Hand-over note, switch maker visit: pluggable optical module

The customer builds network switches with rows of empty SFP cages. Their users need a 1.25 Gb/s multimode SFP transceiver with a duplex LC socket, to link racks and floors over existing fibre. They expect to take 200,000 a year.

**What it must do**
- Work with installed 850 nm gigabit ports over 550 m of 50 µm fibre.
- Draw no more than 1 W at 3.3 V. The case sees 0 to 70 °C, and the only cooling is air passing the cage.
- Go in and out from the front aisle, by hand, with the switch running.
- Release with no more than 10 N from one finger, and give a grip for pulling it out.
- Stay latched under a 90 N pull, and stay latched while a cable is fitted.
- Carry the black colour mark for multimode, and keep dust out of the optics in storage.

**What it fits (INF-8074i)**
- Cage: 14.0 mm wide inside and 8.95 high, 8.8 in the lowest ones. Cages stand 16.25 apart.
- From the stop at the cage's mouth to the module's rear: 47.5.
- Latch opening in the cage's floor tab: 3.0 x 2.8. Latch face to the module's rear: 45.0.
- Springs at the back of the cage push the module out with 11.5 to 22 N.
- Host connector: up to 5.4 high over the module's underside, 20 contacts at 0.8 pitch, for a card edge 9.2 wide and 1.0 thick that ends 3.2 inside the module's rear.
- The shell must make electrical contact with the cage, or the switch fails its emission test.
- LC plugs to IEC 61754-20, 6.25 apart.

**Limits**
- No more than 10 mm in front of the cage and 14 mm high there, with any handle shut and any dust cap out.
- Mass up to 22 g.

# The design

**What the cage leaves me**

The standards fix both ends: a card edge at the back and two LC sockets at the front. My freedom is in between, and in the latch. I measure y back from the face of the ports and z up from the underside. The stop is at y 9, so the module is 56.5 long and stands 9.0 out of the cage. I make the section 13.5 x 8.55, to slide in a cage that may be only 8.8 high.

Three loads matter. A 90 N pull goes through the latch. The cage's springs push on the rear with up to 22 N all the time. Each LC plug's spring presses its ferrule inward, and that force must not reach the solder joints.

**One casting as the frame**

I consider a folded sheet shell with a moulded nose. It is light, but the 90 N pull and the plug forces would cross the joint between them. One casting holds the ports, the optics' seat, the stop and the latch pivot in one datum. Aluminium would save more than half of the body's weight, but 22 g doesn't force me to it. Zinc runs in a hot chamber, fills thin walls well and is easy on the die, which counts at 200,000 a year. The side walls are 0.8 at the foot, or 0.65 where the cover overlaps them. Slides form the ports and the sides, and the channel is open below for the core. The casting is tumbled, then plated with copper and nickel so that it conducts to the cage.

The ports must stay between 4.65 and 4.75 square over their depth. With 0.2 degrees of draft a side they go from 4.75 to 4.66 over 12.8. Half a degree would take them to 4.53, below the standard.

**Light, within 6.25 mm**

The laser is an 850 nm surface emitter with a monitor diode, and the receiver is a photodiode with its amplifier. Both are bought in cans. A TO-46 can has a cap of about 4.7. Beside its twin, in a barrel 5.3 across, it would leave a wall of about 0.2. A TO-38 cap is 3.1, and with 0.1 each way for alignment the wall is 1.0.

Ferrule bore, stop and lens are one PPSU moulding, so only the can needs aligning. The bore is 1.255 for a 1.249 ferrule. The snout's wall is just 0.85, so I mould it as thick as the neck and skim it down.

Each barrel's shoulder sits on a 2.7 thick bulkhead. A glass-filled PBT fork wedges behind both barrels: the gap is 1.32, and the fork with its ribs measures 1.40, so the ribs crush by 0.08. The plugs then push on the body and not on the leads, as long as the ribs keep their grip; their creep at 70 °C is to be tested.

**A latch for 90 N that lets go to a finger**

The simplest latch is a tongue in the sheet cover with its end folded into a post. In 0.15 strip, 90 N acting 0.33 from the fold gives 29 Nmm on a section modulus of 0.0098 mm³, or 3,000 MPa. Strip of 0.4 would hold, but it would be a separate part and would still need a lever to draw it in.

I choose a cast zinc see-saw. Its post is 2.6 wide, 2.65 long and 0.65 high. A pull goes through the arm to a 1.6 hub, which bears on the end of its pocket in the body. The arm is 3.6 x 1.15 at its weakest. The load runs 0.9 below its middle, so the stress is 90/4.14 + 81/0.79, about 125 MPa, under zinc's yield of about 210. That leaves out the sharp corner at the post's root, and creep: the cage's springs keep up to 31 MPa on the arm all the time, at up to 70 °C.

The pull acts 0.43 below the pivot and 5.2 behind it, taken at the post's mid height. A square face would therefore tend to draw the post in. The face has to lean more than 4.7 degrees, and I give it 6.

The handle is a bail of 0.8 stainless spring wire, with a crank of 1.0 throw in its bottom bar. In the second half of the swing the crank presses the see-saw's front toe down and the post rises. At the full 104 degrees the see-saw has tipped 8.9 degrees and the post lies 0.16 inside the underside. I want the action late so that a fitted cable blocks the handle first. A coil spring of 0.2 wire returns the post. It stands in the bulkhead between the two barrels.

The sleeve is 10.5 from the pivot and the crank 1.0, so the latch itself is light. The spring gives 1.5 N at 7.6. Friction on the post, at 22 N and 0.2, gives 4.4 N at 5.2. Together they need 9 N at the toe, or about 1 N at the finger. What the finger feels is the detent, a bead on the divider between the ports, over which the sleeve springs 0.17.

The sleeve is black PA6, moulded over the wire's two ends, so it closes the loop, gives the grip and carries the colour mark.

A zinc keeper slides in from the front and traps both bail and see-saw. The body is staked in front of it.

**Closing and grounding the shell**

Screws for the cover would need bosses beside a board that has barely 0.1 to spare each side. I use a pan of 0.15 hard 301 strip, with four barbs that snap over ledges in the body's sides. It also carries a sprung tab on each side of the nose, which touches the cage's mouth.

A second strip part, 0.1 thick, lies on the roof with two arched fingers. They stand at 9.34, so an 8.95 cage presses them 0.39. Both parts come from progressive dies.

**Board**

The four-layer board is 1.0 thick and is held up against ledges by one M1.6 screw. Ground contacts start 0.5 from its edge, supplies 0.9 and signals 1.3, so that ground makes first in a live switch. At the rear a wall hangs down to z 5.45 for the cage's springs to push on.

**Order of assembly**

The roof panel goes on first and its lugs are bent over. Each can is aligned and bonded in its barrel, then soldered to the board in a jig. This group is laid in the upturned body, slid forward into the bulkhead, wedged with the fork and screwed. Then come the sleeved bail, the spring and the see-saw, tilted so that its tail passes under the spring. Keeper, stake, cover, test, labels and a TPE dust plug follow.

**Check against the brief**

- 850 nm, 550 m: to be tested on fibre.
- 1 W: the budget is 0.24 A at 3.3 V, 0.8 W. Met on paper; the case temperature up to 70 °C is to be tested.
- Live swap by hand: met on paper, with staggered contacts and no tools.
- 10 N release: I estimate 5 to 9 N at the detent. To be tested.
- 90 N: not shown yet. The arm's corner and creep are to be worked out, and the arm thickened if they call for it. If a cage tab bears only on the post's tip, the face would need 8.2 degrees of lean, and friction has to make up the rest, so the lean must go above that before the die is cut. To be pull-tested.
- Latched with a cable in: I estimate that the plug stops the bail at 52 to 71 degrees with at least 0.27 of post still out. To be tested.
- Black mark and dust: met, by the sleeve and the plug. The dust plug must come out before the bail can swing.
- Cage: the cover can hang 0.09 in its snaps, so the worst height is 8.64 against 8.8. The side label makes the width 13.6 against 14.0. Met.
- Spacing of 16.25: the widest point is the free side tabs, 14.9. Met.
- Rear at 47.5 from the stop and 45.0 from the latch face: met. The post fits the 3.0 x 2.8 opening.
- Connector: the rear wall clears a 5.4 high one by only 0.05. Met at nominal size only; the casting's tolerance can use that up, so the edge is to be measured on the first castings, and the die corrected if it is low.
- Card edge and LC spacing: met, at 9.2 x 1.0, 3.2 inside the rear, and 6.25. The 20 contacts at 0.8 pitch take 7.8 of the width, but aren't drawn on the board yet.
- LC ports: within 4.65 to 4.75 at nominal size only. The core pins are to be corrected from the first plated castings.
- Contact with the cage: met at roof and mouth; emissions are to be tested.
- Front: 9.0 out, and 12.7 high from the feet to the top of the sleeve. Met.
- Mass: 18 g estimated against 22. Met on paper.

One more weakness stays open, the bail's end stop. Ten newtons on the open sleeve put 52 Nmm into each arm, about 1,040 MPa, which is where the wire begins to yield. A user who forces it will bend it. Wire of 0.9 would bring this down to about 730 MPa, and the bail and its slot must be redrawn for it.

design.py (build123d, millimetres) builds the pieces and their assembly, and ends with product, the parts list, where each made piece names the folder of its shop programs. Its other words: bodies: what moves as one, the first standing still; joins: how the copies of a body hold; joints: a tree, each at 0 in the pose drawn; after: joints that move first; holds_by: the pair that keeps a setting, or hand, or load; loose: taken away before the rest moves; flexible: thin and springy; stops: copies that meet at the end of a range; followers: pushed along until they touch; springs: their two ends; order: each copy with the way it comes from, and how far; show: about six seconds of the product at work; stands: false if it is held, hung or bolted down; mounted: what a wall, door or bench holds; set: formed after fitting; part_of: the larger machine; yearly: how many are made in a year; spec: the ratings, loads, sizes and flows of such a product; turn: leaves its place by turning; tools: tool points with their payload.

FILE: design.py
"""1.25 Gb/s multimode SFP transceiver with two LC ports and a bail latch."""
from math import asin, cos, degrees, radians, sin, tan

from build123d import *

# Module coordinates: x across, y back from the face of the ports, z up from the underside that slides in the cage.
# Shell, to SFP standard INF-8074i
LENGTH, WIDTH, HEIGHT = 56.5, 13.5, 8.55
STOP_Y = LENGTH - 47.5  # the collar meets the cage's mouth
LATCH_Y = STOP_Y + 2.5
OPEN_Y = LATCH_Y + 34.6  # open underneath from here, for the host's connector
INSIDE_W, WALL, ROOF_T = 11.9, 0.8, 1
ROOF_Z = HEIGHT - ROOF_T
TAIL_BEVEL, TAIL_R, EDGE_R = 4.8, 4, 0.3
CORE_DRAFT, BOSS_DRAFT, SLIDE_DRAFT = 1, 2, 0.5
PLAY = 0.15  # the whole clearance of a fit

# Nose
NOSE_W, NOSE_R, FOOT = 12.3, 0.2, 1.15
COLLAR_W, COLLAR_FOOT, COLLAR_Z = 13.7, 1, 9.3
FACE_Z, EAR_Y, EAR_Z, EAR_T, BROW_Y = 6.9, 2, 9.7, 0.6, 6.4
CROWN_Y, CROWN_H, CROWN_R = 3, 0.2, 3

# Duplex LC receptacle, to IEC 61754-20: the ports are 4.65 to 4.75 square over their whole depth
PORT_PITCH, AXIS_Z, PORT_MOUTH, PORT_R, PORT_DRAFT = 6.25, 4.4, 4.75, 0.3, 0.2
CATCH_Y, CATCH_Z = 4.1, AXIS_Z + 4.5
PORT_END = CATCH_Y + 8.7
FERRULE_Y = CATCH_Y + 9.9
LIP_W, KEY_W = 0.4, 2.6
LIP_T = 0.6  # the thinnest lip that fills
RAMP_Y = 7.1  # the channel for the plug's latch is open above as far as this, then its roof slopes down
BULKHEAD_Y, BARREL_HOLE = 15.5, 3.4

# Bail
WIRE, WIRE_R = 0.8, 1
END_X, END_GAP = 3, 0.6  # the wire's ends meet off centre, where a pull bends the top bar less
BAIL_Y, BAIL_Z, KNEE, BAIL_REACH = 2.4, 0.7, 6, 3.8
SIDE_PLAY = 0.1
LEG_X = NOSE_W / 2 + SIDE_PLAY + WIRE / 2
COLLAR_Y = BAIL_Y + (WIRE + PLAY) / 2
THROW, CRANK_LEAD, CRANK_X, CRANK_RAMP, CORNER_ROOM = 1, 10, 2, 1, 0.85
SWING = CRANK_LEAD + 90 + degrees(asin(PLAY / 2 / THROW))  # the crank meets the collar, with the post drawn in
SLEEVE_D, SLEEVE_L = 2.1, 11.8
DETENT_Y, DETENT_R = 5, 0.65  # a bead on the divider: the bail springs 0.17 as its sleeve clicks over

# T-slot under the nose, and the keeper in it
SLOT_W, SLOT_MOUTH, SLOT_Z, SLOT_TOP = 8.2, 5.2, -0.4, 1.4
KEEPER_Y = 0.3
KEEPER_BAR, CRANK_ROOM, PRONG_T, STAKE_W, STAKE_H = 0.6, 6.6, 0.6, 1.2, 0.4

# Latch rocker, drawn against the faces that bear it; its post is to the SFP standard
PIVOT_Y, STUB_D, STUB_SPAN, HUB_D, HUB_W = 6.3, 1, 7.8, 1.6, 6.3
PIVOT_Z = SLOT_Z + STUB_D / 2
POST_W, POST_TIP_W, POST_L, POST_H, POST_LAND = 2.6, 0.8, 2.65, 0.65, 0.8
POST_HOOK = 6  # the post's face leans so that a pull draws it further out
TOE_Y, TOE_Z, TOE_W, TOE_T, TOE_RAMP, HEEL_Y = 1.6, -0.1, 1.8, 0.65, 20, 3
ARM_W, ARM_T, TAIL_Y, TAIL_END, TAIL_Z = 3.6, 1.15, 13, 14.75, 0.75
ROCKER_TILT, ROCKER_ENTRY, ENTRY_TILT, POCKET_Z = 8.9, 1.1, 8, 2.3

# Return spring
SPRING_Y, SPRING_D, SPRING_WIRE, SPRING_COILS, SPRING_FITTED, SPRING_FREE = 13.9, 1.4, 0.2, 12, 5, 6.1

# Cover; its left side mirrors the right
COVER_T, COVER_R, RIM_Z, RIM_END, PRY_W = 0.15, 0.6, 1.2, 43.4, 1.1
CHEEK_Y, CHEEK_END, CHEEK_Z, CHEEK_LOW, CHEEK_BEVEL, RELIEF, SLIT = 4.8, 14.6, 8.2, 7.2, 1.2, 1.2, 0.3
WINDOW_Y, WINDOW_END, WINDOW_Z, WINDOW_FRONT_H, WINDOW_H = 6.4, 12, 3.7, 2.8, 3.5
TAB_ROOT_W, TAB_W, TAB_RISE = 2.6, 1.6, 0.7
TAB_KNEE_Y, TAB_KNEE = 8.9, 0.35  # the mouth of a cage 14 wide presses the tab in 0.1; 0.1 further it meets its pad
TAB_PATH = [(WINDOW_END, 0), (11.7, 0), (TAB_KNEE_Y, TAB_KNEE), (8.45, TAB_RISE), (7.8, TAB_RISE), (7.1, 0.15)]  # y, and how far it stands out
TAB_RADII = [COVER_R] * (len(TAB_PATH) - 2)
TAB_PAD_Y, TAB_PAD_L, TAB_PAD_H = 8.75, 0.9, 1.2
HOOK_YS, HOOK_W, HOOK_TOP, LEDGE_Z, BARB_W, BARB_Z = (17.5, 39), 2.8, 5.6, 3.6, 1.2, 5
BARB_PATH = [(BARB_Z, 0), (4.7, 0), (3.65, 0.45)]  # z, and how far it stands in
BARB_ROOM, LEDGE_SLOPE = 0.15, 15  # the ledge begins lower, so that the barb clicks in, and rises inward to take up that room
END_LIP_Z, END_LIP_R = 1.7, 0.9
SEAM = 0.1

PANEL_T, PANEL_R, PANEL_W, PANEL_Y, PANEL_END = 0.1, 0.6, 11.5, 14, 32.9
FINGER_W, FINGER_X, FINGER_ROOT, FINGER_SLIT, FINGER_WINDOW = 2, 2.45, 28.9, 0.3, 17.3
FINGER_PATH = [(FINGER_ROOT, 0), (28.5, 0), (23.7, 1.25), (18.8, 0), (17.8, 0)]  # y, and how far it stands up; the tip lies flat, clear of the cage's roof
FINGER_RADII = [1, 14, PANEL_R]
SIDE_LUG_X, SIDE_LUG_Y, SIDE_LUG_W = 4.6, 16.4, 1.2
REAR_LUG_X, REAR_LUG_Y, REAR_LUG_W = 3.1, 31.7, 2.2
LUG_SLOT, LUG_RELIEF_Y = 1.2, 30.3
LUG_L, LUG_BEND, LUG_R, LUG_SEAT = 0.9, 60, 0.4, 0.5  # the lug is bent round the slot's lower edge; its tip is free, so it can be overbent

# Labels
LABEL_T, LABEL_R, LABEL_SINK = 0.1, 0.9, 0.15
TOP_LABEL_Y, TOP_LABEL_L, TOP_LABEL_W, LABEL_MARGIN = 44.8, 19.8, 10.2, 0.4
SIDE_LABEL_Y, SIDE_LABEL_Z, SIDE_LABEL_L, SIDE_LABEL_W = 30.4, 4.4, 30.4, 6

# Board; its tongue is to INF-8074i
CARD_Z, CARD_T, TONGUE_W = 2.25, 1, 9.2
CARD_TOP, CARD_END = CARD_Z + CARD_T, LATCH_Y + 41.8
REAR_WALL_Z = CARD_TOP + 2.2  # the shell's rear shoulder, to INF-8074i: it clears a host's connector 5.4 high
CARD_Y, CARD_W, SHOULDER_Y, CARD_R = 22, 11.6, 45.3, 0.5
CONTACT_PITCH, CONTACT_W, CONTACT_END, CONTACT_FIRST = 0.8, 0.6, 3.8, 3.4
SETBACK = {"ground": 0.5, "supply": 0.9, "signal": 1.3}  # from the card's edge: ground makes first
SCREW_Y, SCREW_D, SCREW_L, SCREW_HOLE, BOSS_D, THREAD_L, TAP_DRILL, DRILL_L = 35.5, 1.6, 4, 1.8, 3.2, 3.6, 1.25, 4.15
LEDGE_Y, LEDGE_PITCH, LEDGE_R, CROSS_WALL_Y, TRACK_GAP = 35.5, 13.6, 0.8, 45, 0.3

# Lens barrel, for an LC ferrule of 1.249
SNOUT_Y, SNOUT_D, NECK_D, NECK_LEAD = 10, 2.95, 3.3, 0.3
FERRULE_BORE, LEAD_IN, LIGHT_HOLE, FIBRE_GAP = 1.255, 0.1, 0.5, 0.2
BARREL_D, BARREL_END, SOCKET_Y = 5.3, 19.9, 17
LENS_R, LENS_SAG = 0.65, 0.3  # a paraboloid; its focus lies 1.05 behind the can's face
ALIGN = 0.1  # each way, to centre the can before it is bonded
CAP_D, CAP_L, HEADER_D, HEADER_T, GLASS_D, GLASS_SINK = 3.1, 1.9, 3.8, 1, 1.4, 0.1
LEAD_D, LEAD_GRID, LEAD_SPLAY, PAD_Y, PAD_L = 0.3, 0.5, 1.45, 23.9, 1.6
RETAINER_T, CRUSH_W, CRUSH_L, CRUSH_H, CRUSH = 1.2, 0.3, 0.7, 0.2, 0.08  # its ribs are crushed as it goes in
BACKING_Y = BARREL_END + RETAINER_T + CRUSH_H - CRUSH
ROOF_RIB_W, ROOF_RIB_H = 2, 1.2

# Dust plug
GRIP_W, GRIP_L, GRIP_T, GRIP_Z, GRIP_KNEE, GRIP_LOW = 12.4, 2.85, 1.1, 8.45, 5, 1.7
RIB_D, RIB_L, RIB_Z, RIB_PITCH = 0.6, 10.4, 6.6, 0.95
PLUG_L, PLUG_H, PLUG_SQUEEZE, STOPPER_D, STOPPER_SQUEEZE, PLUG_OUT = 6.4, 4.7, 0.25, 2.4, 0.4, 22

FRONT = Plane(origin=(0, 0, 0), x_dir=(-1, 0, 0), z_dir=(0, 1, 0))  # the face of the ports, looking back
PORTS = [(side * PORT_PITCH / 2, AXIS_Z) for side in (-1, 1)]
HOOK_PLANES = [Plane.XZ.offset(-y) for y in HOOK_YS]
SEAT_X = WIDTH / 2 - COVER_T
BEND_Z = COVER_T + COVER_R
PANEL_Z = HEIGHT - PANEL_T
POST_END = LATCH_Y + POST_L
ENTRY_Y = PIVOT_Y - ROCKER_ENTRY + STUB_D / 2 + SIDE_PLAY  # the rocker's stubs go in ahead of this
CHEEK = [(CHEEK_Y, COVER_T), (STOP_Y + SEAM - SLIT, COVER_T), (STOP_Y + SEAM - SLIT, BEND_Z), (CHEEK_END, BEND_Z), (CHEEK_END, CHEEK_Z),
         (STOP_Y + SEAM, CHEEK_Z), (STOP_Y + SEAM, CHEEK_LOW), (CHEEK_Y + CHEEK_BEVEL, CHEEK_LOW), (CHEEK_Y, CHEEK_LOW - CHEEK_BEVEL)]
WINDOW = [(WINDOW_Y, WINDOW_Z - WINDOW_FRONT_H / 2), (WINDOW_END, WINDOW_Z - WINDOW_H / 2),
          (WINDOW_END, WINDOW_Z + WINDOW_H / 2), (WINDOW_Y, WINDOW_Z + WINDOW_FRONT_H / 2)]
HALF_BAIL = [(LEG_X, BAIL_REACH, KNEE + BAIL_REACH), (LEG_X, 0, KNEE), (LEG_X, 0, 0), (CRANK_X + CRANK_RAMP, 0, 0),
             (CRANK_X, -THROW * cos(radians(CRANK_LEAD)), THROW * sin(radians(CRANK_LEAD)))]
BAIL_PATH = [(END_X + END_GAP / 2, BAIL_REACH, KNEE + BAIL_REACH), *HALF_BAIL, *[(-x, y, z) for x, y, z in reversed(HALF_BAIL)],
             (END_X - END_GAP / 2, BAIL_REACH, KNEE + BAIL_REACH)]
ON_BAIL = Location((0, BAIL_REACH, KNEE + BAIL_REACH), (45, 0, 0))  # the top bar, in the plane of the sloping arms


def span(u0, u1, v0, v1, mode=Mode.ADD):
    """A rectangle in the open sketch, by its edges."""
    with Locations(((u0 + u1) / 2, (v0 + v1) / 2)):
        Rectangle(abs(u1 - u0), abs(v1 - v0), mode=mode)


def strip(points, radii, thickness):
    """The edge view of bent sheet, from its middle line and inside radii."""
    with BuildSketch() as section:
        with BuildLine():
            FilletPolyline(*points, radius=[r + thickness / 2 for r in radii])
        trace(line_width=thickness)
    return section.sketch


def slot_edge(y):
    """Half the width of the drafted T-slot."""
    return SLOT_W / 2 - y * tan(radians(SLIDE_DRAFT))


def tab_outline(tip):
    """The side tab about its middle line, from its root to its tip."""
    half = [(WINDOW_END, TAB_ROOT_W / 2), (TAB_KNEE_Y, TAB_W / 2), (tip, TAB_W / 2)]
    return half + [(y, -z) for y, z in reversed(half)]


def port_core():
    """Both LC ports: wide slot for the latch's shoulders, square bore, channel for the latch, and the hole for the barrel."""
    top, roof_z = EAR_Z + EAR_T, HEIGHT - LIP_T
    with BuildPart() as core:
        with BuildSketch(FRONT):
            with Locations(*PORTS):
                span(-PORT_MOUTH / 2, PORT_MOUTH / 2, PORT_MOUTH / 2 + LIP_T, EAR_Z - EAR_T - AXIS_Z)
                span(LIP_W - PORT_MOUTH / 2, PORT_MOUTH / 2 - LIP_W, 0, PORT_MOUTH / 2 + LIP_T)
        extrude(amount=BROW_Y, taper=SLIDE_DRAFT)
        with BuildSketch(Plane.YZ):  # the ears' undersides press the latch down on its way in
            Polygon((EAR_Y, top), (EAR_Y, EAR_Z - EAR_T), (CATCH_Y, CATCH_Z), (BROW_Y, CATCH_Z - SEAM), (BROW_Y, top), align=None)
        extrude(amount=WIDTH / 2, both=True, mode=Mode.SUBTRACT)
        with BuildSketch(FRONT):
            with Locations(*PORTS):
                RectangleRounded(PORT_MOUTH, PORT_MOUTH, PORT_R)
                span(-KEY_W / 2, KEY_W / 2, 0, top - AXIS_Z)
        extrude(amount=PORT_END, taper=PORT_DRAFT)
        with BuildSketch(Plane.YZ):  # the roof follows the risen latch
            Polygon((RAMP_Y, top), (RAMP_Y, COLLAR_Z - LIP_T), (STOP_Y, roof_z), (PORT_END, roof_z - SEAM), (PORT_END, top), align=None)
        extrude(amount=WIDTH / 2, both=True, mode=Mode.SUBTRACT)
        with BuildSketch(FRONT.offset(PORT_END)):
            with Locations(*PORTS):
                Circle(BARREL_HOLE / 2)
        extrude(amount=BULKHEAD_Y - PORT_END)
    return core.part


def slot_core():
    """The T-slot: full height for the keeper's bar and the crank, and a low tunnel each side that ends in the seat of a rocker's stub."""
    end, seat_z, inner = PIVOT_Y + STUB_D / 2 + PLAY, PIVOT_Z + STUB_D / 2 + PLAY, CRANK_ROOM / 2 - PLAY
    with BuildPart() as core:
        with BuildSketch(Plane.XY.offset(SLOT_Z)):
            Polygon((inner, 0), (slot_edge(0), 0), (slot_edge(end), end), (inner + slot_edge(0) - slot_edge(end), end), align=None)
            mirror(about=Plane.YZ)
        extrude(amount=seat_z - SLOT_Z)
        for width, depth in ((SLOT_W, KEEPER_Y + KEEPER_BAR), (CRANK_ROOM, COLLAR_Y)):
            with BuildSketch(FRONT):
                span(-width / 2, width / 2, SLOT_Z, SLOT_TOP)
            extrude(amount=depth, taper=SLIDE_DRAFT)
    return core.part


def channel_core():
    """The room for the optics and the board, open below and at the tail"""
    with BuildPart() as core:
        with BuildSketch():
            span(-INSIDE_W / 2, INSIDE_W / 2, BULKHEAD_Y - ROOF_Z * tan(radians(CORE_DRAFT)), LENGTH + WALL)
        extrude(amount=ROOF_Z, taper=CORE_DRAFT)
        split(bisect_by=FRONT.offset(BULKHEAD_Y))  # the barrels' seat is square to their axes
        with BuildSketch(Plane.XY.offset(CARD_TOP)):  # the board's ledges and screw boss
            with Locations((0, LEDGE_Y)), GridLocations(INSIDE_W, LEDGE_PITCH, 2, 2):
                Circle(LEDGE_R)
            with Locations((0, SCREW_Y)):
                Circle(BOSS_D / 2)
        extrude(amount=ROOF_Z - CARD_TOP, taper=-BOSS_DRAFT, mode=Mode.SUBTRACT)
        with BuildSketch(Plane.XY.offset(CARD_TOP + TRACK_GAP)):  # the cross wall shuts the shell above the tongue
            span(-WIDTH / 2, WIDTH / 2, CROSS_WALL_Y, CROSS_WALL_Y + WALL)
        extrude(amount=ROOF_Z - CARD_TOP - TRACK_GAP, taper=-BOSS_DRAFT, mode=Mode.SUBTRACT)
        with BuildSketch(Plane.YZ):  # the rear shoulder meets the cage's kick-out springs; its bevel leads it over the connector
            Polygon((LENGTH - ROOF_T, ROOF_Z), (LENGTH - WALL, REAR_WALL_Z), (LENGTH - EDGE_R, REAR_WALL_Z),
                    (LENGTH + WALL, REAR_WALL_Z + EDGE_R + WALL), (LENGTH + WALL, ROOF_Z), align=None)
        extrude(amount=WIDTH / 2, both=True, mode=Mode.SUBTRACT)
        with BuildSketch(Plane.XY.offset(ROOF_Z)):  # the rib behind the retainer
            with Locations((0, BACKING_Y + WALL / 2)):
                Rectangle(ROOF_RIB_W, WALL)
        extrude(amount=-ROOF_RIB_H, mode=Mode.SUBTRACT)
        fillet(core.edges().group_by(Axis.Z)[-1], EDGE_R)
    return core.part

def make_body(staked=True):
    """Zinc die casting: the right half is drawn and mirrored, then cored."""
    knee_z, hub_y = BAIL_Z + KNEE - PLAY, PIVOT_Y - ROCKER_ENTRY - HUB_D / 2 - SIDE_PLAY
    with BuildPart() as body:
        with BuildSketch(Plane.YZ) as nose:
            Polygon((0, -FOOT), (BAIL_Y, -FOOT), (BAIL_Y, 0), (BROW_Y, 0), (BROW_Y, COLLAR_Z), (CATCH_Y, COLLAR_Z), (CATCH_Y, EAR_Z),
                    (CROWN_Y, EAR_Z + CROWN_H), (EAR_Y, EAR_Z - SEAM), (EAR_Y, EAR_Z - EAR_T), (0, FACE_Z), align=None)
            fillet(nose.vertices().sort_by(Axis.Y)[-1], CROWN_R)
            fillet([*nose.vertices().group_by(Axis.X)[0], nose.vertices().sort_by_distance((EAR_Y, EAR_Z))[0]], EDGE_R)
        extrude(amount=NOSE_W / 2)
        fillet(body.edges().group_by(Axis.X)[-1].filter_by_position(Axis.Y, -PLAY, CATCH_Y - PLAY), NOSE_R)
        with BuildSketch(Plane.YZ):  # collar: the shut bail's arms lie on its slope
            Polygon((COLLAR_Y, -COLLAR_FOOT), (STOP_Y, -COLLAR_FOOT), (STOP_Y, COLLAR_Z), (COLLAR_Y + COLLAR_Z - knee_z, COLLAR_Z), (COLLAR_Y, knee_z), align=None)
        extrude(amount=COLLAR_W / 2)
        fillet(body.edges().filter_by(Axis.Y).group_by(Axis.X)[-1], EDGE_R)
        with BuildSketch(Plane.YZ) as shell:
            Polygon((STOP_Y, 0), (LENGTH - TAIL_BEVEL, 0), (LENGTH, TAIL_BEVEL), (LENGTH, HEIGHT), (STOP_Y, HEIGHT), align=None)
            fillet(shell.vertices().group_by(Axis.Y)[0].sort_by(Axis.X)[-1], TAIL_R)
        extrude(amount=WIDTH / 2)
        fillet(body.edges().filter_by(Axis.Y).sort_by_distance((WIDTH / 2, OPEN_Y, HEIGHT))[0], EDGE_R)

        # Seats for the cover
        with BuildSketch(FRONT.offset(STOP_Y)) as seat:
            Polygon((0, 0), (-WIDTH, 0), (-WIDTH, RIM_Z + SEAM), (-SEAT_X, RIM_Z + SEAM), (-SEAT_X, COVER_T), (0, COVER_T), align=None)
            fillet(seat.vertices().sort_by_distance((-SEAT_X, COVER_T))[0], COVER_R)
        extrude(amount=RIM_END - STOP_Y, mode=Mode.SUBTRACT)
        with BuildSketch(Plane.YZ.offset(SEAT_X)):
            Polygon(*CHEEK, align=None)
            offset(amount=SEAM)
            span(STOP_Y, CHEEK_END + SEAM, CHEEK_LOW, HEIGHT)
            span(CHEEK_Y - SEAM, STOP_Y, -FOOT, RIM_Z)  # open below, so that the cheek slides up into it
        extrude(amount=WALL, mode=Mode.SUBTRACT)
        with BuildSketch(*HOOK_PLANES):
            span(SEAT_X, WIDTH, RIM_Z, HOOK_TOP + SEAM)
            Polygon((SEAT_X, LEDGE_Z - BARB_ROOM), (SEAT_X, BARB_Z), (SEAT_X - WALL, BARB_Z),
                    (SEAT_X - WALL, LEDGE_Z - BARB_ROOM + WALL * tan(radians(LEDGE_SLOPE))), align=None)
        extrude(amount=HOOK_W / 2 + SEAM, both=True, mode=Mode.SUBTRACT)
        with BuildSketch(Plane.YZ.offset(INSIDE_W / 2 - WALL)):  # window behind the side tab, retainer notch, pry notch
            span(WINDOW_Y + SEAM, WINDOW_END, WINDOW_Z - TAB_ROOT_W / 2, WINDOW_Z + WINDOW_H / 2)
            span(BARREL_END - PLAY, BACKING_Y, 0, RIM_Z + SEAM)
            span(RIM_END, RIM_END + PRY_W, 0, RIM_Z + SEAM)
        extrude(amount=WIDTH / 2, mode=Mode.SUBTRACT)
        with BuildSketch(Plane.XZ.offset(-TAB_PAD_Y)):  # the pad behind the tab takes a side load before the tab yields
            Polygon((INSIDE_W / 2 - WALL, WINDOW_Z - TAB_ROOT_W / 2), (SEAT_X, WINDOW_Z - TAB_ROOT_W / 2), (WIDTH / 2, WINDOW_Z - TAB_PAD_H / 2),
                    (WIDTH / 2, WINDOW_Z + TAB_PAD_H / 2), (INSIDE_W / 2 - WALL, WINDOW_Z + TAB_PAD_H / 2), align=None)
        extrude(amount=TAB_PAD_L / 2, both=True)

        # Bail slot, with room for the wire's corner
        with BuildSketch(Plane.YZ):
            with Locations((BAIL_Y, -FOOT)):
                SlotOverall(2 * (FOOT + BAIL_Z + WIRE / 2), WIRE + PLAY, rotation=90)
        extrude(amount=COLLAR_W / 2, mode=Mode.SUBTRACT)
        with BuildSketch(Plane.YZ.offset(LEG_X - WIRE_R)):
            span(BAIL_Y - CORNER_ROOM, COLLAR_Y, -FOOT, BAIL_Z + CORNER_ROOM)
        extrude(amount=WIRE_R, mode=Mode.SUBTRACT)

        # Slots for the panel's lugs
        side_y = SIDE_LUG_Y + SIDE_LUG_W / 2 + SEAM
        for plane, root, length in ((Plane.XZ.offset(-(PANEL_Y + side_y) / 2), SIDE_LUG_X, side_y - PANEL_Y),
                                    (Plane.YZ.offset(REAR_LUG_X), REAR_LUG_Y, REAR_LUG_W + 2 * FINGER_SLIT)):
            with BuildSketch(plane):
                with Locations((root, 0)):
                    Polygon((0, HEIGHT), (0, PANEL_Z), (LUG_SEAT, PANEL_Z - EDGE_R), (LUG_SEAT, ROOF_Z - EDGE_R),
                            (LUG_SLOT, ROOF_Z - EDGE_R), (LUG_SLOT, HEIGHT), align=None)
            extrude(amount=length / 2, both=True, mode=Mode.SUBTRACT)
        mirror(about=Plane.YZ)

        # Recesses for the panel and the label
        with BuildSketch(Plane.XY.offset(PANEL_Z)):
            span(-PANEL_W / 2 - SEAM, PANEL_W / 2 + SEAM, PANEL_Y - SEAM, PANEL_END + SEAM)
        extrude(amount=PANEL_T, mode=Mode.SUBTRACT)
        with BuildSketch(Plane.XY.offset(HEIGHT)):
            with Locations((0, TOP_LABEL_Y)):
                RectangleRounded(TOP_LABEL_W + 2 * LABEL_MARGIN, TOP_LABEL_L + 2 * LABEL_MARGIN, LABEL_MARGIN)
        extrude(amount=-LABEL_SINK, mode=Mode.SUBTRACT)

        add(channel_core(), mode=Mode.SUBTRACT)

        # LC ports; the plugs catch behind the ears
        add(port_core(), mode=Mode.SUBTRACT)
        with BuildSketch(Plane.XY.offset(CATCH_Z - SEAM)):
            with GridLocations(PORT_PITCH, 0, 2, 1):
                span(-PORT_MOUTH / 2, PORT_MOUTH / 2, CATCH_Y, BROW_Y)
        extrude(amount=EAR_Z - HEIGHT, mode=Mode.SUBTRACT)
        with BuildSketch(Plane.YZ):  # the bail's detent
            with Locations((DETENT_Y, COLLAR_Z)):
                Circle(DETENT_R)
            span(CATCH_Y, DETENT_Y, COLLAR_Z, EAR_Z)
        extrude(amount=(PORT_PITCH - PORT_MOUTH) / 2, both=True)

        # Room for the latch; the collar on both sides of the toe stops the crank
        add(slot_core(), mode=Mode.SUBTRACT)
        with BuildSketch(Plane.XY.offset(-FOOT)):
            span(-SLOT_MOUTH / 2, SLOT_MOUTH / 2, 0, COLLAR_Y)
            span(-slot_edge(ENTRY_Y), slot_edge(ENTRY_Y), hub_y, ENTRY_Y)
        extrude(amount=FOOT, mode=Mode.SUBTRACT)
        with BuildSketch(Plane.XY.offset(-FOOT)):  # the hub bears on the end of its pocket
            span(-TOE_W / 2 - SIDE_PLAY, TOE_W / 2 + SIDE_PLAY, BAIL_Y, hub_y)
            span(-HUB_W / 2 - SIDE_PLAY, HUB_W / 2 + SIDE_PLAY, hub_y, PIVOT_Y + HUB_D / 2)
        extrude(amount=FOOT + SLOT_TOP, mode=Mode.SUBTRACT)
        with BuildSketch(Plane.XY.offset(-FOOT)):  # the arm's pocket ends short of the board's room
            span(-ARM_W / 2 - SIDE_PLAY, ARM_W / 2 + SIDE_PLAY, PIVOT_Y + HUB_D / 2, TAIL_END + PLAY)
        extrude(amount=FOOT + POCKET_Z, mode=Mode.SUBTRACT)
        with BuildSketch(Plane.XY.offset(TAIL_Z)):  # spring's pocket
            with Locations((0, SPRING_Y)):
                Circle(SPRING_D / 2 + PLAY)
        extrude(amount=SPRING_FITTED, taper=CORE_DRAFT, mode=Mode.SUBTRACT)

        with Locations(Location((0, SCREW_Y, CARD_TOP), (180, 0, 0))):  # M1.6
            Hole(SCREW_D / 2, THREAD_L)
            Hole(TAP_DRILL / 2, DRILL_L)

        if staked:  # a punch dents the foot of the divider and drives a lug down before the keeper
            for z, mode in ((SLOT_TOP + PLAY, Mode.SUBTRACT), (SLOT_TOP - STAKE_H, Mode.ADD)):
                with BuildSketch(FRONT):
                    span(-STAKE_W / 2, STAKE_W / 2, z, z + STAKE_H)
                extrude(amount=KEEPER_Y, mode=mode)
    return body.part


def side_tab():
    """Tapered ground tab, rooted at the rear of the cheek's window."""
    with BuildPart() as tab:
        with BuildSketch(Plane.XY.offset(WINDOW_Z)):
            add(strip([(SEAT_X + COVER_T / 2 + out, y) for y, out in TAB_PATH], TAB_RADII, COVER_T))
        extrude(amount=TAB_ROOT_W / 2, both=True)
        with BuildSketch(Plane.YZ.shift_origin((0, 0, WINDOW_Z))):
            Polygon(*tab_outline(WINDOW_Y), align=None)
        extrude(amount=WIDTH, mode=Mode.INTERSECT)
    return tab.part


def make_cover():
    """Spring-steel pan with a cheek and a ground tab on each side; the barbs of its four hooks snap over ledges in the body."""
    side_x, floor_z = WIDTH / 2 - COVER_T / 2, COVER_T / 2
    with BuildPart() as cover:
        with BuildSketch(Plane.YZ.offset(SEAT_X)) as side:
            Polygon(*CHEEK, align=None)
            fillet(side.vertices().filter_by_position(Axis.Y, RIM_Z, HEIGHT), EDGE_R)
            Polygon(*WINDOW, align=None, mode=Mode.SUBTRACT)
            span(CHEEK_END + RELIEF, RIM_END, BEND_Z, RIM_Z)
            with Locations(*[(y, 0) for y in HOOK_YS]):
                span(-HOOK_W / 2, HOOK_W / 2, RIM_Z, HOOK_TOP)
                span(-BARB_W / 2 - SLIT, BARB_W / 2 + SLIT, LEDGE_Z - SLIT, BARB_Z, Mode.SUBTRACT)
        extrude(amount=COVER_T)
        for y0, y1 in ((STOP_Y + SEAM, CHEEK_END), (CHEEK_END + RELIEF, RIM_END)):
            with BuildSketch(Plane.XZ.offset(-y1)):
                add(strip([(INSIDE_W / 2 - SEAM, floor_z), (side_x, floor_z), (side_x, RIM_Z)], [COVER_R], COVER_T))
            extrude(amount=y1 - y0)
        with BuildSketch():
            span(0, INSIDE_W / 2 - SEAM, STOP_Y + SEAM, RIM_END)
            span(0, ARM_W / 2 + 2 * SIDE_PLAY, STOP_Y, POST_END + PLAY, Mode.SUBTRACT)
        extrude(amount=COVER_T)
        with BuildSketch(Plane.YZ):  # the end lip narrows the gap under the board
            add(strip([(RIM_END, floor_z), (OPEN_Y - floor_z, floor_z), (OPEN_Y - floor_z, END_LIP_Z)], [END_LIP_R], COVER_T))
        extrude(amount=INSIDE_W / 2 - SEAM)
        add(side_tab())
        with BuildSketch(*HOOK_PLANES):
            add(strip([(side_x - depth, z) for z, depth in BARB_PATH], [COVER_R], COVER_T))
        extrude(amount=BARB_W / 2, both=True)
        mirror(about=Plane.YZ)
    return cover.part


def make_ground_panel(folded=True):
    """Spring-steel panel with two arched fingers; its four lugs are bent under the roof after fitting."""
    mid, under = PANEL_T / 2, ROOF_Z - PANEL_Z
    out = PANEL_R + mid

    def lug(root):
        if folded:
            tip = (root + out - LUG_L * sin(radians(LUG_BEND)), under - LUG_L * cos(radians(LUG_BEND)))
            return strip([(root - SEAM, mid), (root + out, mid), (root + out, under), tip], [PANEL_R, LUG_R], PANEL_T)
        return strip([(root - SEAM, mid), (root + out, mid), (root + out, under - LUG_L)], [PANEL_R], PANEL_T)

    with BuildPart() as panel:
        with BuildSketch():
            span(0, PANEL_W / 2, PANEL_Y, PANEL_END)
            span(SIDE_LUG_X, PANEL_W / 2, PANEL_Y, SIDE_LUG_Y + SIDE_LUG_W / 2 + FINGER_SLIT, Mode.SUBTRACT)
            with Locations((REAR_LUG_X, 0)):
                span(-REAR_LUG_W / 2 - FINGER_SLIT, REAR_LUG_W / 2 + FINGER_SLIT, REAR_LUG_Y - FINGER_SLIT, PANEL_END, Mode.SUBTRACT)
                span(REAR_LUG_W / 2, REAR_LUG_W / 2 + FINGER_SLIT, LUG_RELIEF_Y, PANEL_END, Mode.SUBTRACT)
                span(-REAR_LUG_W / 2, REAR_LUG_W / 2, LUG_RELIEF_Y, REAR_LUG_Y)
            span(FINGER_X - FINGER_W / 2 - FINGER_SLIT, FINGER_X + FINGER_W / 2 + FINGER_SLIT, FINGER_WINDOW, FINGER_ROOT, Mode.SUBTRACT)
        extrude(amount=PANEL_T)
        with BuildSketch(Plane.YZ.offset(FINGER_X)):
            add(strip([(y, mid + up) for y, up in FINGER_PATH], FINGER_RADII, PANEL_T))
        extrude(amount=FINGER_W / 2, both=True)
        with BuildSketch(Plane.XZ.offset(-SIDE_LUG_Y)):
            add(lug(SIDE_LUG_X))
        extrude(amount=SIDE_LUG_W / 2, both=True)
        with BuildSketch(Plane.YZ.offset(REAR_LUG_X)):
            add(lug(REAR_LUG_Y))
        extrude(amount=REAR_LUG_W / 2, both=True)
        mirror(about=Plane.YZ)
    return panel.part


def make_bail():
    """Wire loop about its pivot; the crank points forward and a little up when shut, and down when it releases."""
    with BuildPart() as bail:
        with BuildLine() as path:
            FilletPolyline(*BAIL_PATH, radius=WIRE_R)
        with BuildSketch(Plane(BAIL_PATH[0], z_dir=(1, 0, 0))):
            Circle(WIRE / 2)
        sweep(path=path.wire())
    return bail.part


def make_bail_sleeve():
    """Black for multimode; moulded over both ends of the wire."""
    with BuildPart() as sleeve:
        Cylinder(SLEEVE_D / 2, SLEEVE_L, rotation=(0, 90, 0))
        fillet(sleeve.edges().filter_by(GeomType.CIRCLE), EDGE_R)
        add(ON_BAIL.inverse() * make_bail(), mode=Mode.SUBTRACT)
    return sleeve.part


def make_latch_rocker():
    """See-saw: late in its swing the crank presses the toe down, and the post behind the stubs draws in. The tail rests on the cover."""
    low, high = PIVOT_Z - HUB_D / 2 + SIDE_PLAY, PIVOT_Z + HUB_D / 2 - SIDE_PLAY
    with BuildPart() as rocker:
        with BuildSketch(Plane.YZ):  # post: a ramp, pointed like the opening in the cage's tab
            Polygon((LATCH_Y + POST_H * tan(radians(POST_HOOK)), 0), (LATCH_Y, -POST_H), (LATCH_Y + POST_LAND, -POST_H), (POST_END, 0), align=None)
        extrude(amount=POST_W / 2, both=True)
        with BuildSketch():
            Polygon((-POST_W / 2, LATCH_Y), (POST_W / 2, LATCH_Y), (POST_TIP_W / 2, POST_END), (-POST_TIP_W / 2, POST_END), align=None)
        extrude(amount=-POST_H, mode=Mode.INTERSECT)
        with BuildSketch(Plane.YZ) as arm:  # arm and tail
            Polygon((PIVOT_Y, low), (STOP_Y, 0), (POST_END, 0), (POST_END, COVER_T), (TAIL_END, COVER_T), (TAIL_END, TAIL_Z), (TAIL_Y, TAIL_Z),
                    (LATCH_Y, ARM_T), (STOP_Y, ARM_T), (PIVOT_Y, high), align=None)
            chamfer(arm.vertices().group_by(Axis.X)[-1].sort_by(Axis.Y)[-1], PLAY)
        extrude(amount=ARM_W / 2, both=True)
        with BuildSketch(Plane.YZ):  # toe: a ramp, then a flat on which the open bail stays
            Polygon((TOE_Y, TOE_Z - (BAIL_Y - TOE_Y) * tan(radians(TOE_RAMP))), (TOE_Y, TOE_Z - TOE_T), (PIVOT_Y, low), (PIVOT_Y, high),
                    (PIVOT_Y - HUB_D, high), (HEEL_Y, TOE_Z), (BAIL_Y, TOE_Z), align=None)
        extrude(amount=TOE_W / 2, both=True)
        with Locations(Plane.YZ * Pos(PIVOT_Y, PIVOT_Z)):
            Cylinder(HUB_D / 2, HUB_W)
            Cylinder(STUB_D / 2, STUB_SPAN)
    return rocker.part


def make_keeper():
    """Slides into the T-slot to its step, and the body is staked before it; its prongs shut in the bail and the rocker's stubs."""
    end = PIVOT_Y - STUB_D / 2 - PLAY
    side = slot_edge(end) - PLAY / 2
    with BuildPart() as keeper:
        with BuildSketch(Plane.XY.offset(SLOT_Z)):
            span(0, side, KEEPER_Y, KEEPER_Y + KEEPER_BAR)
        extrude(amount=SLOT_TOP - SLOT_Z - PLAY)
        with BuildSketch(Plane.XY.offset(SLOT_Z)):
            span(CRANK_ROOM / 2, side, KEEPER_Y, end)
        extrude(amount=PRONG_T)
        mirror(about=Plane.YZ)
    return keeper.part


def make_return_spring():
    with BuildPart() as spring:
        with BuildSketch():
            Circle(SPRING_D / 2)
            Circle(SPRING_D / 2 - SPRING_WIRE, mode=Mode.SUBTRACT)
        extrude(amount=SPRING_FITTED)
    return spring.part


def make_board():
    """Bare board, parts side up; it lies upside down in the module."""
    with BuildPart() as board:
        with BuildSketch() as outline:
            span(-CARD_W / 2, CARD_W / 2, CARD_Y, SHOULDER_Y)
            span(-TONGUE_W / 2, TONGUE_W / 2, SHOULDER_Y, CARD_END)
            fillet(outline.vertices(), CARD_R)
            with Locations((0, SCREW_Y)):
                Circle(SCREW_HOLE / 2, mode=Mode.SUBTRACT)
        extrude(amount=CARD_T)
    return board.part


def make_lens_barrel():
    """Ferrule bore, stop and lens in one moulding; the lens images the can's chip on the fibre's end."""
    bore_r, socket_r, floor_y = FERRULE_BORE / 2, CAP_D / 2 + ALIGN, FERRULE_Y + FIBRE_GAP
    shoulder_r = BARREL_D / 2 - (BARREL_END - BULKHEAD_Y) * tan(radians(SLIDE_DRAFT))
    lens_rim = (2 * LENS_R * LENS_SAG) ** 0.5
    with BuildPart() as barrel:
        with BuildSketch():
            with BuildLine():
                Polyline((0, SOCKET_Y + LENS_SAG), (0, floor_y), (LIGHT_HOLE / 2, floor_y), (LIGHT_HOLE / 2, FERRULE_Y), (bore_r, FERRULE_Y),
                         (bore_r, SNOUT_Y + LEAD_IN), (bore_r + LEAD_IN, SNOUT_Y), (SNOUT_D / 2, SNOUT_Y), (SNOUT_D / 2, PORT_END),
                         (NECK_D / 2, PORT_END + NECK_LEAD), (NECK_D / 2, BULKHEAD_Y), (shoulder_r, BULKHEAD_Y), (BARREL_D / 2, BARREL_END),
                         (socket_r, BARREL_END), (socket_r, SOCKET_Y), (lens_rim, SOCKET_Y))
                Bezier((0, SOCKET_Y + LENS_SAG), (lens_rim / 2, SOCKET_Y + LENS_SAG), (lens_rim, SOCKET_Y))
            make_face()
        revolve(axis=Axis.Y)
    return barrel.part

def make_can():
    """Bought laser or photodiode, its four leads formed down to the board."""
    back, pad_z = BARREL_END + HEADER_T, CARD_TOP + LEAD_D / 2 - AXIS_Z
    with BuildPart() as can:
        with BuildSketch(FRONT.offset(BARREL_END)):
            Circle(CAP_D / 2)
        extrude(amount=-CAP_L)
        with BuildSketch(FRONT.offset(BARREL_END)):
            Circle(HEADER_D / 2)
        extrude(amount=HEADER_T)
        with BuildSketch(FRONT.offset(BARREL_END - CAP_L)):
            Circle(GLASS_D / 2)
        extrude(amount=GLASS_SINK, mode=Mode.SUBTRACT)
        for side in (-1, 1):
            for z, pad_x in ((-LEAD_GRID, LEAD_GRID), (LEAD_GRID, LEAD_SPLAY)):
                with BuildLine() as lead:
                    FilletPolyline((side * LEAD_GRID, back, z), (side * LEAD_GRID, back + 2 * LEAD_D, z),
                                   (side * pad_x, PAD_Y - PAD_L / 2, pad_z), (side * pad_x, PAD_Y + PAD_L / 2, pad_z), radius=LEAD_D)
                with BuildSketch(Plane((side * LEAD_GRID, back, z), z_dir=(0, 1, 0))):
                    Circle(LEAD_D / 2)
                sweep(path=lead.wire())
    return can.part


def make_retainer():
    """Fork behind both barrels: its three ribs wedge against the side notches and the roof's rib, and clamp the barrels on the bulkhead."""
    fork_r, back = HEADER_D / 2 + ALIGN + PLAY / 2, BARREL_END + RETAINER_T
    ear_x, top = SEAT_X - SEAM, ROOF_Z - EDGE_R
    with BuildPart() as retainer:
        with BuildSketch(FRONT.offset(BARREL_END)) as fork:
            span(-ear_x, ear_x, COVER_T, RIM_Z + SEAM)
            fillet(fork.vertices().group_by(Axis.Y)[0], COVER_R)
            span(PLAY - INSIDE_W / 2, INSIDE_W / 2 - PLAY, RIM_Z, AXIS_Z)
            span(fork_r - PORT_PITCH / 2, PORT_PITCH / 2 - fork_r, AXIS_Z, top)
            with Locations(*PORTS):
                Circle(fork_r, mode=Mode.SUBTRACT)
        extrude(amount=RETAINER_T)
        for x, z in ((CRUSH_W - ear_x, RIM_Z + SEAM), (0, top), (ear_x - CRUSH_W, RIM_Z + SEAM)):
            with BuildSketch(Plane.YZ.offset(x)):
                Polygon((back, z), (back, z - CRUSH_L), (back + CRUSH_H, z - CRUSH_L), (back + CRUSH_H, z - CRUSH_L / 2), align=None)
            extrude(amount=CRUSH_W / 2, both=True)
    return retainer.part


def make_dust_plug():
    """Ribbed grip, two prongs that squeeze into the ports, and a stopper on the mouth of each barrel."""
    with BuildPart() as plug:
        with BuildSketch(Plane.YZ) as grip:
            Polygon((0, GRIP_LOW), (0, AXIS_Z + PORT_MOUTH / 2), (GRIP_T - GRIP_L, AXIS_Z + PORT_MOUTH / 2), (GRIP_T - GRIP_L, GRIP_Z), (-GRIP_L, GRIP_Z),
                    (-GRIP_L, GRIP_KNEE), (-GRIP_T, GRIP_LOW), align=None)
            fillet(grip.vertices().filter_by_position(Axis.X, -GRIP_L, -GRIP_T), EDGE_R)
        extrude(amount=GRIP_W / 2, both=True)
        with BuildSketch(Plane.YZ):
            with Locations((-GRIP_L, RIB_Z)), GridLocations(0, RIB_PITCH, 1, 3):
                Circle(RIB_D / 2)
        extrude(amount=RIB_L / 2, both=True)
        with BuildSketch(FRONT):
            with Locations(*PORTS):
                RectangleRounded(PORT_MOUTH + PLUG_SQUEEZE, PLUG_H, 2 * PORT_R)
        extrude(amount=PLUG_L, taper=CORE_DRAFT)
        chamfer(plug.edges().group_by(Axis.Y)[-1], EDGE_R)
        with BuildSketch(FRONT.offset(PLUG_L)):
            with Locations(*PORTS):
                Circle(STOPPER_D / 2)
        extrude(amount=SNOUT_Y + STOPPER_SQUEEZE - PLUG_L, taper=2 * CORE_DRAFT)
    return plug.part


def make_top_label():
    with BuildPart() as label:
        with BuildSketch():
            RectangleRounded(TOP_LABEL_W, TOP_LABEL_L, LABEL_R)
        extrude(amount=LABEL_T)
    return label.part


def make_side_label():
    with BuildPart() as label:
        with BuildSketch():
            RectangleRounded(SIDE_LABEL_W, SIDE_LABEL_L, LABEL_R)
        extrude(amount=LABEL_T)
    return label.part


def make_board_screw():
    """ISO 4762 M1.6 x 4."""
    head_d, head_h, key = 3, 1.6, 1.5
    with BuildPart() as screw:
        Cylinder(head_d / 2, head_h, align=(Align.CENTER, Align.CENTER, Align.MIN))
        Cylinder(SCREW_D / 2, SCREW_L, align=(Align.CENTER, Align.CENTER, Align.MAX))
        with BuildSketch(Plane.XY.offset(head_h)):
            RegularPolygon(key / 2, 6, major_radius=False)
        extrude(amount=-head_h / 2, mode=Mode.SUBTRACT)
    return screw.part


def at(x, y, z):
    """Module coordinates, standing on the feet of the nose."""
    return (x, y, z + FOOT)


if __name__ == "__main__":
    barrel, can = make_lens_barrel(), make_can()
    assembly = Compound(children=[
        Location(at(0, 0, 0)) * make_body(),  # Body-1
        Location(at(0, 0, 0)) * make_cover(),  # Cover-1
        Location(at(0, 0, PANEL_Z)) * make_ground_panel(),  # Ground spring panel-1
        Location(at(0, BAIL_Y, BAIL_Z)) * make_bail(),  # Bail-1
        Location(at(0, BAIL_Y, BAIL_Z)) * ON_BAIL * make_bail_sleeve(),  # Bail sleeve-1
        Location(at(0, 0, 0)) * make_latch_rocker(),  # Latch rocker-1
        Location(at(0, 0, 0)) * make_keeper(),  # Keeper-1
        Location(at(0, SPRING_Y, TAIL_Z)) * make_return_spring(),  # Return spring-1
        Location(at(0, 0, CARD_TOP), (0, 180, 0)) * make_board(),  # Board-1
        Location(at(0, SCREW_Y, CARD_Z), (0, 180, 0)) * make_board_screw(),  # Board screw-1
        *[Location(at(x, 0, z)) * barrel for x, z in PORTS],  # Lens barrel
        Location(at(-PORT_PITCH / 2, 0, AXIS_Z)) * can,  # Laser can-1
        Location(at(PORT_PITCH / 2, 0, AXIS_Z)) * can,
        Location(at(0, 0, 0)) * make_retainer(),  # Retainer-1
        Location(at(0, 0, 0)) * make_dust_plug(),  # Dust plug-1
        Location(at(0, TOP_LABEL_Y, HEIGHT - LABEL_SINK)) * make_top_label(),  # Top label-1
        Location(at(WIDTH / 2, SIDE_LABEL_Y, SIDE_LABEL_Z), (0, 90, 0)) * make_side_label(),  # Side label-1
    ])

product = {
    "name": "1.25 Gb/s multimode SFP transceiver",
    "yearly": 200000,
    "part_of": "network switch",
    "stands": False,
    "mounted": ["Body-1"],
    "pieces": {
        "Body": {"folder": "body", "material": "zinc", "finish": "nickel", "set": True},
        "Cover": {"folder": "cover", "material": "stainless spring steel 301", "finish": "stainless steel", "flexible": True},
        "Ground spring panel": {"folder": "ground_panel", "material": "stainless spring steel 301", "finish": "stainless steel", "flexible": True, "set": True},
        "Bail": {"folder": "bail", "material": "stainless spring steel 301", "finish": "stainless steel"},
        "Bail sleeve": {"folder": "bail_sleeve", "material": "PA6", "finish": "black plastic"},
        "Latch rocker": {"folder": "latch_rocker", "material": "zinc", "finish": "nickel"},
        "Keeper": {"folder": "keeper", "material": "zinc", "finish": "nickel"},
        "Return spring": {"folder": "return_spring", "material": "stainless steel 304", "finish": "stainless steel"},
        "Board": {"folder": "board", "material": "FR4", "finish": "green plastic"},
        "Board screw": {"bought": f"ISO4762 M{SCREW_D}x{SCREW_L}"},
        "Lens barrel": {"folder": "lens_barrel", "material": "PPSU", "finish": "#c87814 plastic"},
        "Laser can": {"bought": "850 nm VCSEL with monitor diode, TO-38, 2 V 6 mA", "material": "steel", "finish": "gold", "grams": 0.15},
        "Photodiode can": {"bought": "GaAs PIN photodiode with amplifier, TO-38, 3.3 V 25 mA", "material": "steel", "finish": "gold", "grams": 0.15},
        "Retainer": {"folder": "retainer", "material": "PBT-GF30 V0", "finish": "black plastic"},
        "Dust plug": {"folder": "dust_plug", "material": "TPE", "finish": "black rubber"},
        "Top label": {"folder": "top_label", "material": "PET", "finish": "white plastic"},
        "Side label": {"folder": "side_label", "material": "PET", "finish": "white plastic"},
    },
    "bodies": {"module": ["Body-1"], "bail": ["Bail-1", "Bail sleeve-1"], "rocker": ["Latch rocker-1"], "plug": ["Dust plug-1"]},
    "joins": [
        ["Ground spring panel-1", "Body-1", "stake"],
        ["Cover-1", "Body-1", "snap"],
        ["Body-1", "Keeper-1", "stake"], ["Retainer-1", "Body-1", "press"], ["Bail sleeve-1", "Bail-1", "overmould"],
        ["Laser can-1", "Lens barrel-1", "glue"], ["Photodiode can-1", "Lens barrel-2", "glue"],
        ["Laser can-1", "Board-1", "solder"], ["Photodiode can-1", "Board-1", "solder"],
        ["Top label-1", "Body-1", "glue"], ["Side label-1", "Body-1", "glue"],
    ],
    "joints": [
        {"name": "plug", "type": "slide", "on": "module", "moves": "plug", "at": at(0, 0, AXIS_Z), "axis": [0, -1, 0], "range": [0, PLUG_OUT],
         "loose": True, "holds_by": ["Dust plug-1", "Body-1"]},
        {"name": "bail", "type": "hinge", "on": "module", "moves": "bail", "at": at(0, BAIL_Y, BAIL_Z), "axis": [1, 0, 0], "range": [0, SWING],
         "after": {"plug": PLUG_OUT}, "holds_by": ["Bail sleeve-1", "Body-1"]},
        {"name": "latch", "type": "hinge", "on": "module", "moves": "rocker", "at": at(0, PIVOT_Y, PIVOT_Z), "axis": [1, 0, 0], "range": [0, ROCKER_TILT]},
    ],
    "stops": [{"joint": "bail", "at": 0, "between": ["Bail-1", "Body-1"]}, {"joint": "bail", "at": SWING, "between": ["Bail-1", "Body-1"]},
              {"joint": "latch", "at": 0, "between": ["Latch rocker-1", "Cover-1"]}],
    "followers": [{"joint": "latch", "between": ["Latch rocker-1", "Bail-1"], "toward": -1}],
    "springs": [{"copy": "Return spring-1", "from": ["module", at(0, SPRING_Y, TAIL_Z + SPRING_FITTED)], "to": ["rocker", at(0, SPRING_Y, TAIL_Z)]}],
    "order": [
        {"put": ["Body-1"]},
        {"put": ["Ground spring panel-1"], "from": [0, 0, 1], "travel": 6},
        {"group": "transmitter", "steps": [{"put": ["Lens barrel-1"]}, {"put": ["Laser can-1"], "from": [0, 1, 0], "travel": 5}]},
        {"group": "receiver", "steps": [{"put": ["Lens barrel-2"]}, {"put": ["Photodiode can-1"], "from": [0, 1, 0], "travel": 5}]},
        {"group": "optics", "steps": [{"put": ["Board-1"]}, {"put": ["@transmitter"], "from": [0, 0, 1], "travel": 8},
                                      {"put": ["@receiver"], "from": [0, 0, 1], "travel": 8}]},
        {"put": ["@optics"], "path": [[0, BULKHEAD_Y - SNOUT_Y + 0.2, 0], [0, 0, -12]]},
        {"put": ["Retainer-1"], "from": [0, 0, -1], "travel": 10},
        {"put": ["Board screw-1"], "from": [0, 0, -1], "travel": 10},
        {"group": "handle", "steps": [{"put": ["Bail-1"]}, {"put": ["Bail sleeve-1"], "from": [0, 0, 1], "travel": 4}]},  # moulded in place
        {"put": ["@handle"], "turn": {"at": at(0, BAIL_Y, BAIL_Z), "axis": [1, 0, 0], "angle": CRANK_LEAD + 90}, "from": [0, 0, -1], "travel": 10},
        {"put": ["Return spring-1"], "from": [0, 0, -1], "travel": 8},
        {"put": ["Latch rocker-1"], "turn": {"at": at(0, PIVOT_Y, PIVOT_Z), "axis": [1, 0, 0], "angle": -ENTRY_TILT},
         "path": [[0, -ROCKER_ENTRY, 0], [0, 0, -5]]},  # tilted, its tail passes under the free spring
        {"put": ["Keeper-1"], "from": [0, -1, 0], "travel": 8},
        {"put": ["Cover-1"], "from": [0, 0, -1], "travel": 12},
        {"put": ["Top label-1"], "from": [0, 0, 1], "travel": 5},
        {"put": ["Side label-1"], "from": [1, 0, 0], "travel": 5},
        {"put": ["Dust plug-1"], "from": [0, -1, 0], "travel": 12},
    ],
    "show": [{"move": {"plug": PLUG_OUT}, "seconds": 1.2}, {"move": {"bail": SWING}, "seconds": 1.8},
             {"move": {"bail": 0}, "seconds": 1.8}, {"move": {"plug": 0}, "seconds": 1.2}],
    "spec": {
        "mates": [["Body-1", "SFP module"], ["Body-1", "LC adapter"]],
        "swap": {"pull": [0, -1, 0], "grip": "Bail sleeve-1", "release": "bail", "tools": False},
        "volts": 3.3, "watts": 0.8, "grams": 18,
        "work": [{"drive": "bail", "by": "finger", "out": "latch", "travel": ROCKER_TILT}],
        "loads": [{"on": "Latch rocker-1", "newtons": 90, "way": [0, 1, 0], "at": at(0, LATCH_Y, -POST_H / 2)}],
    },
}
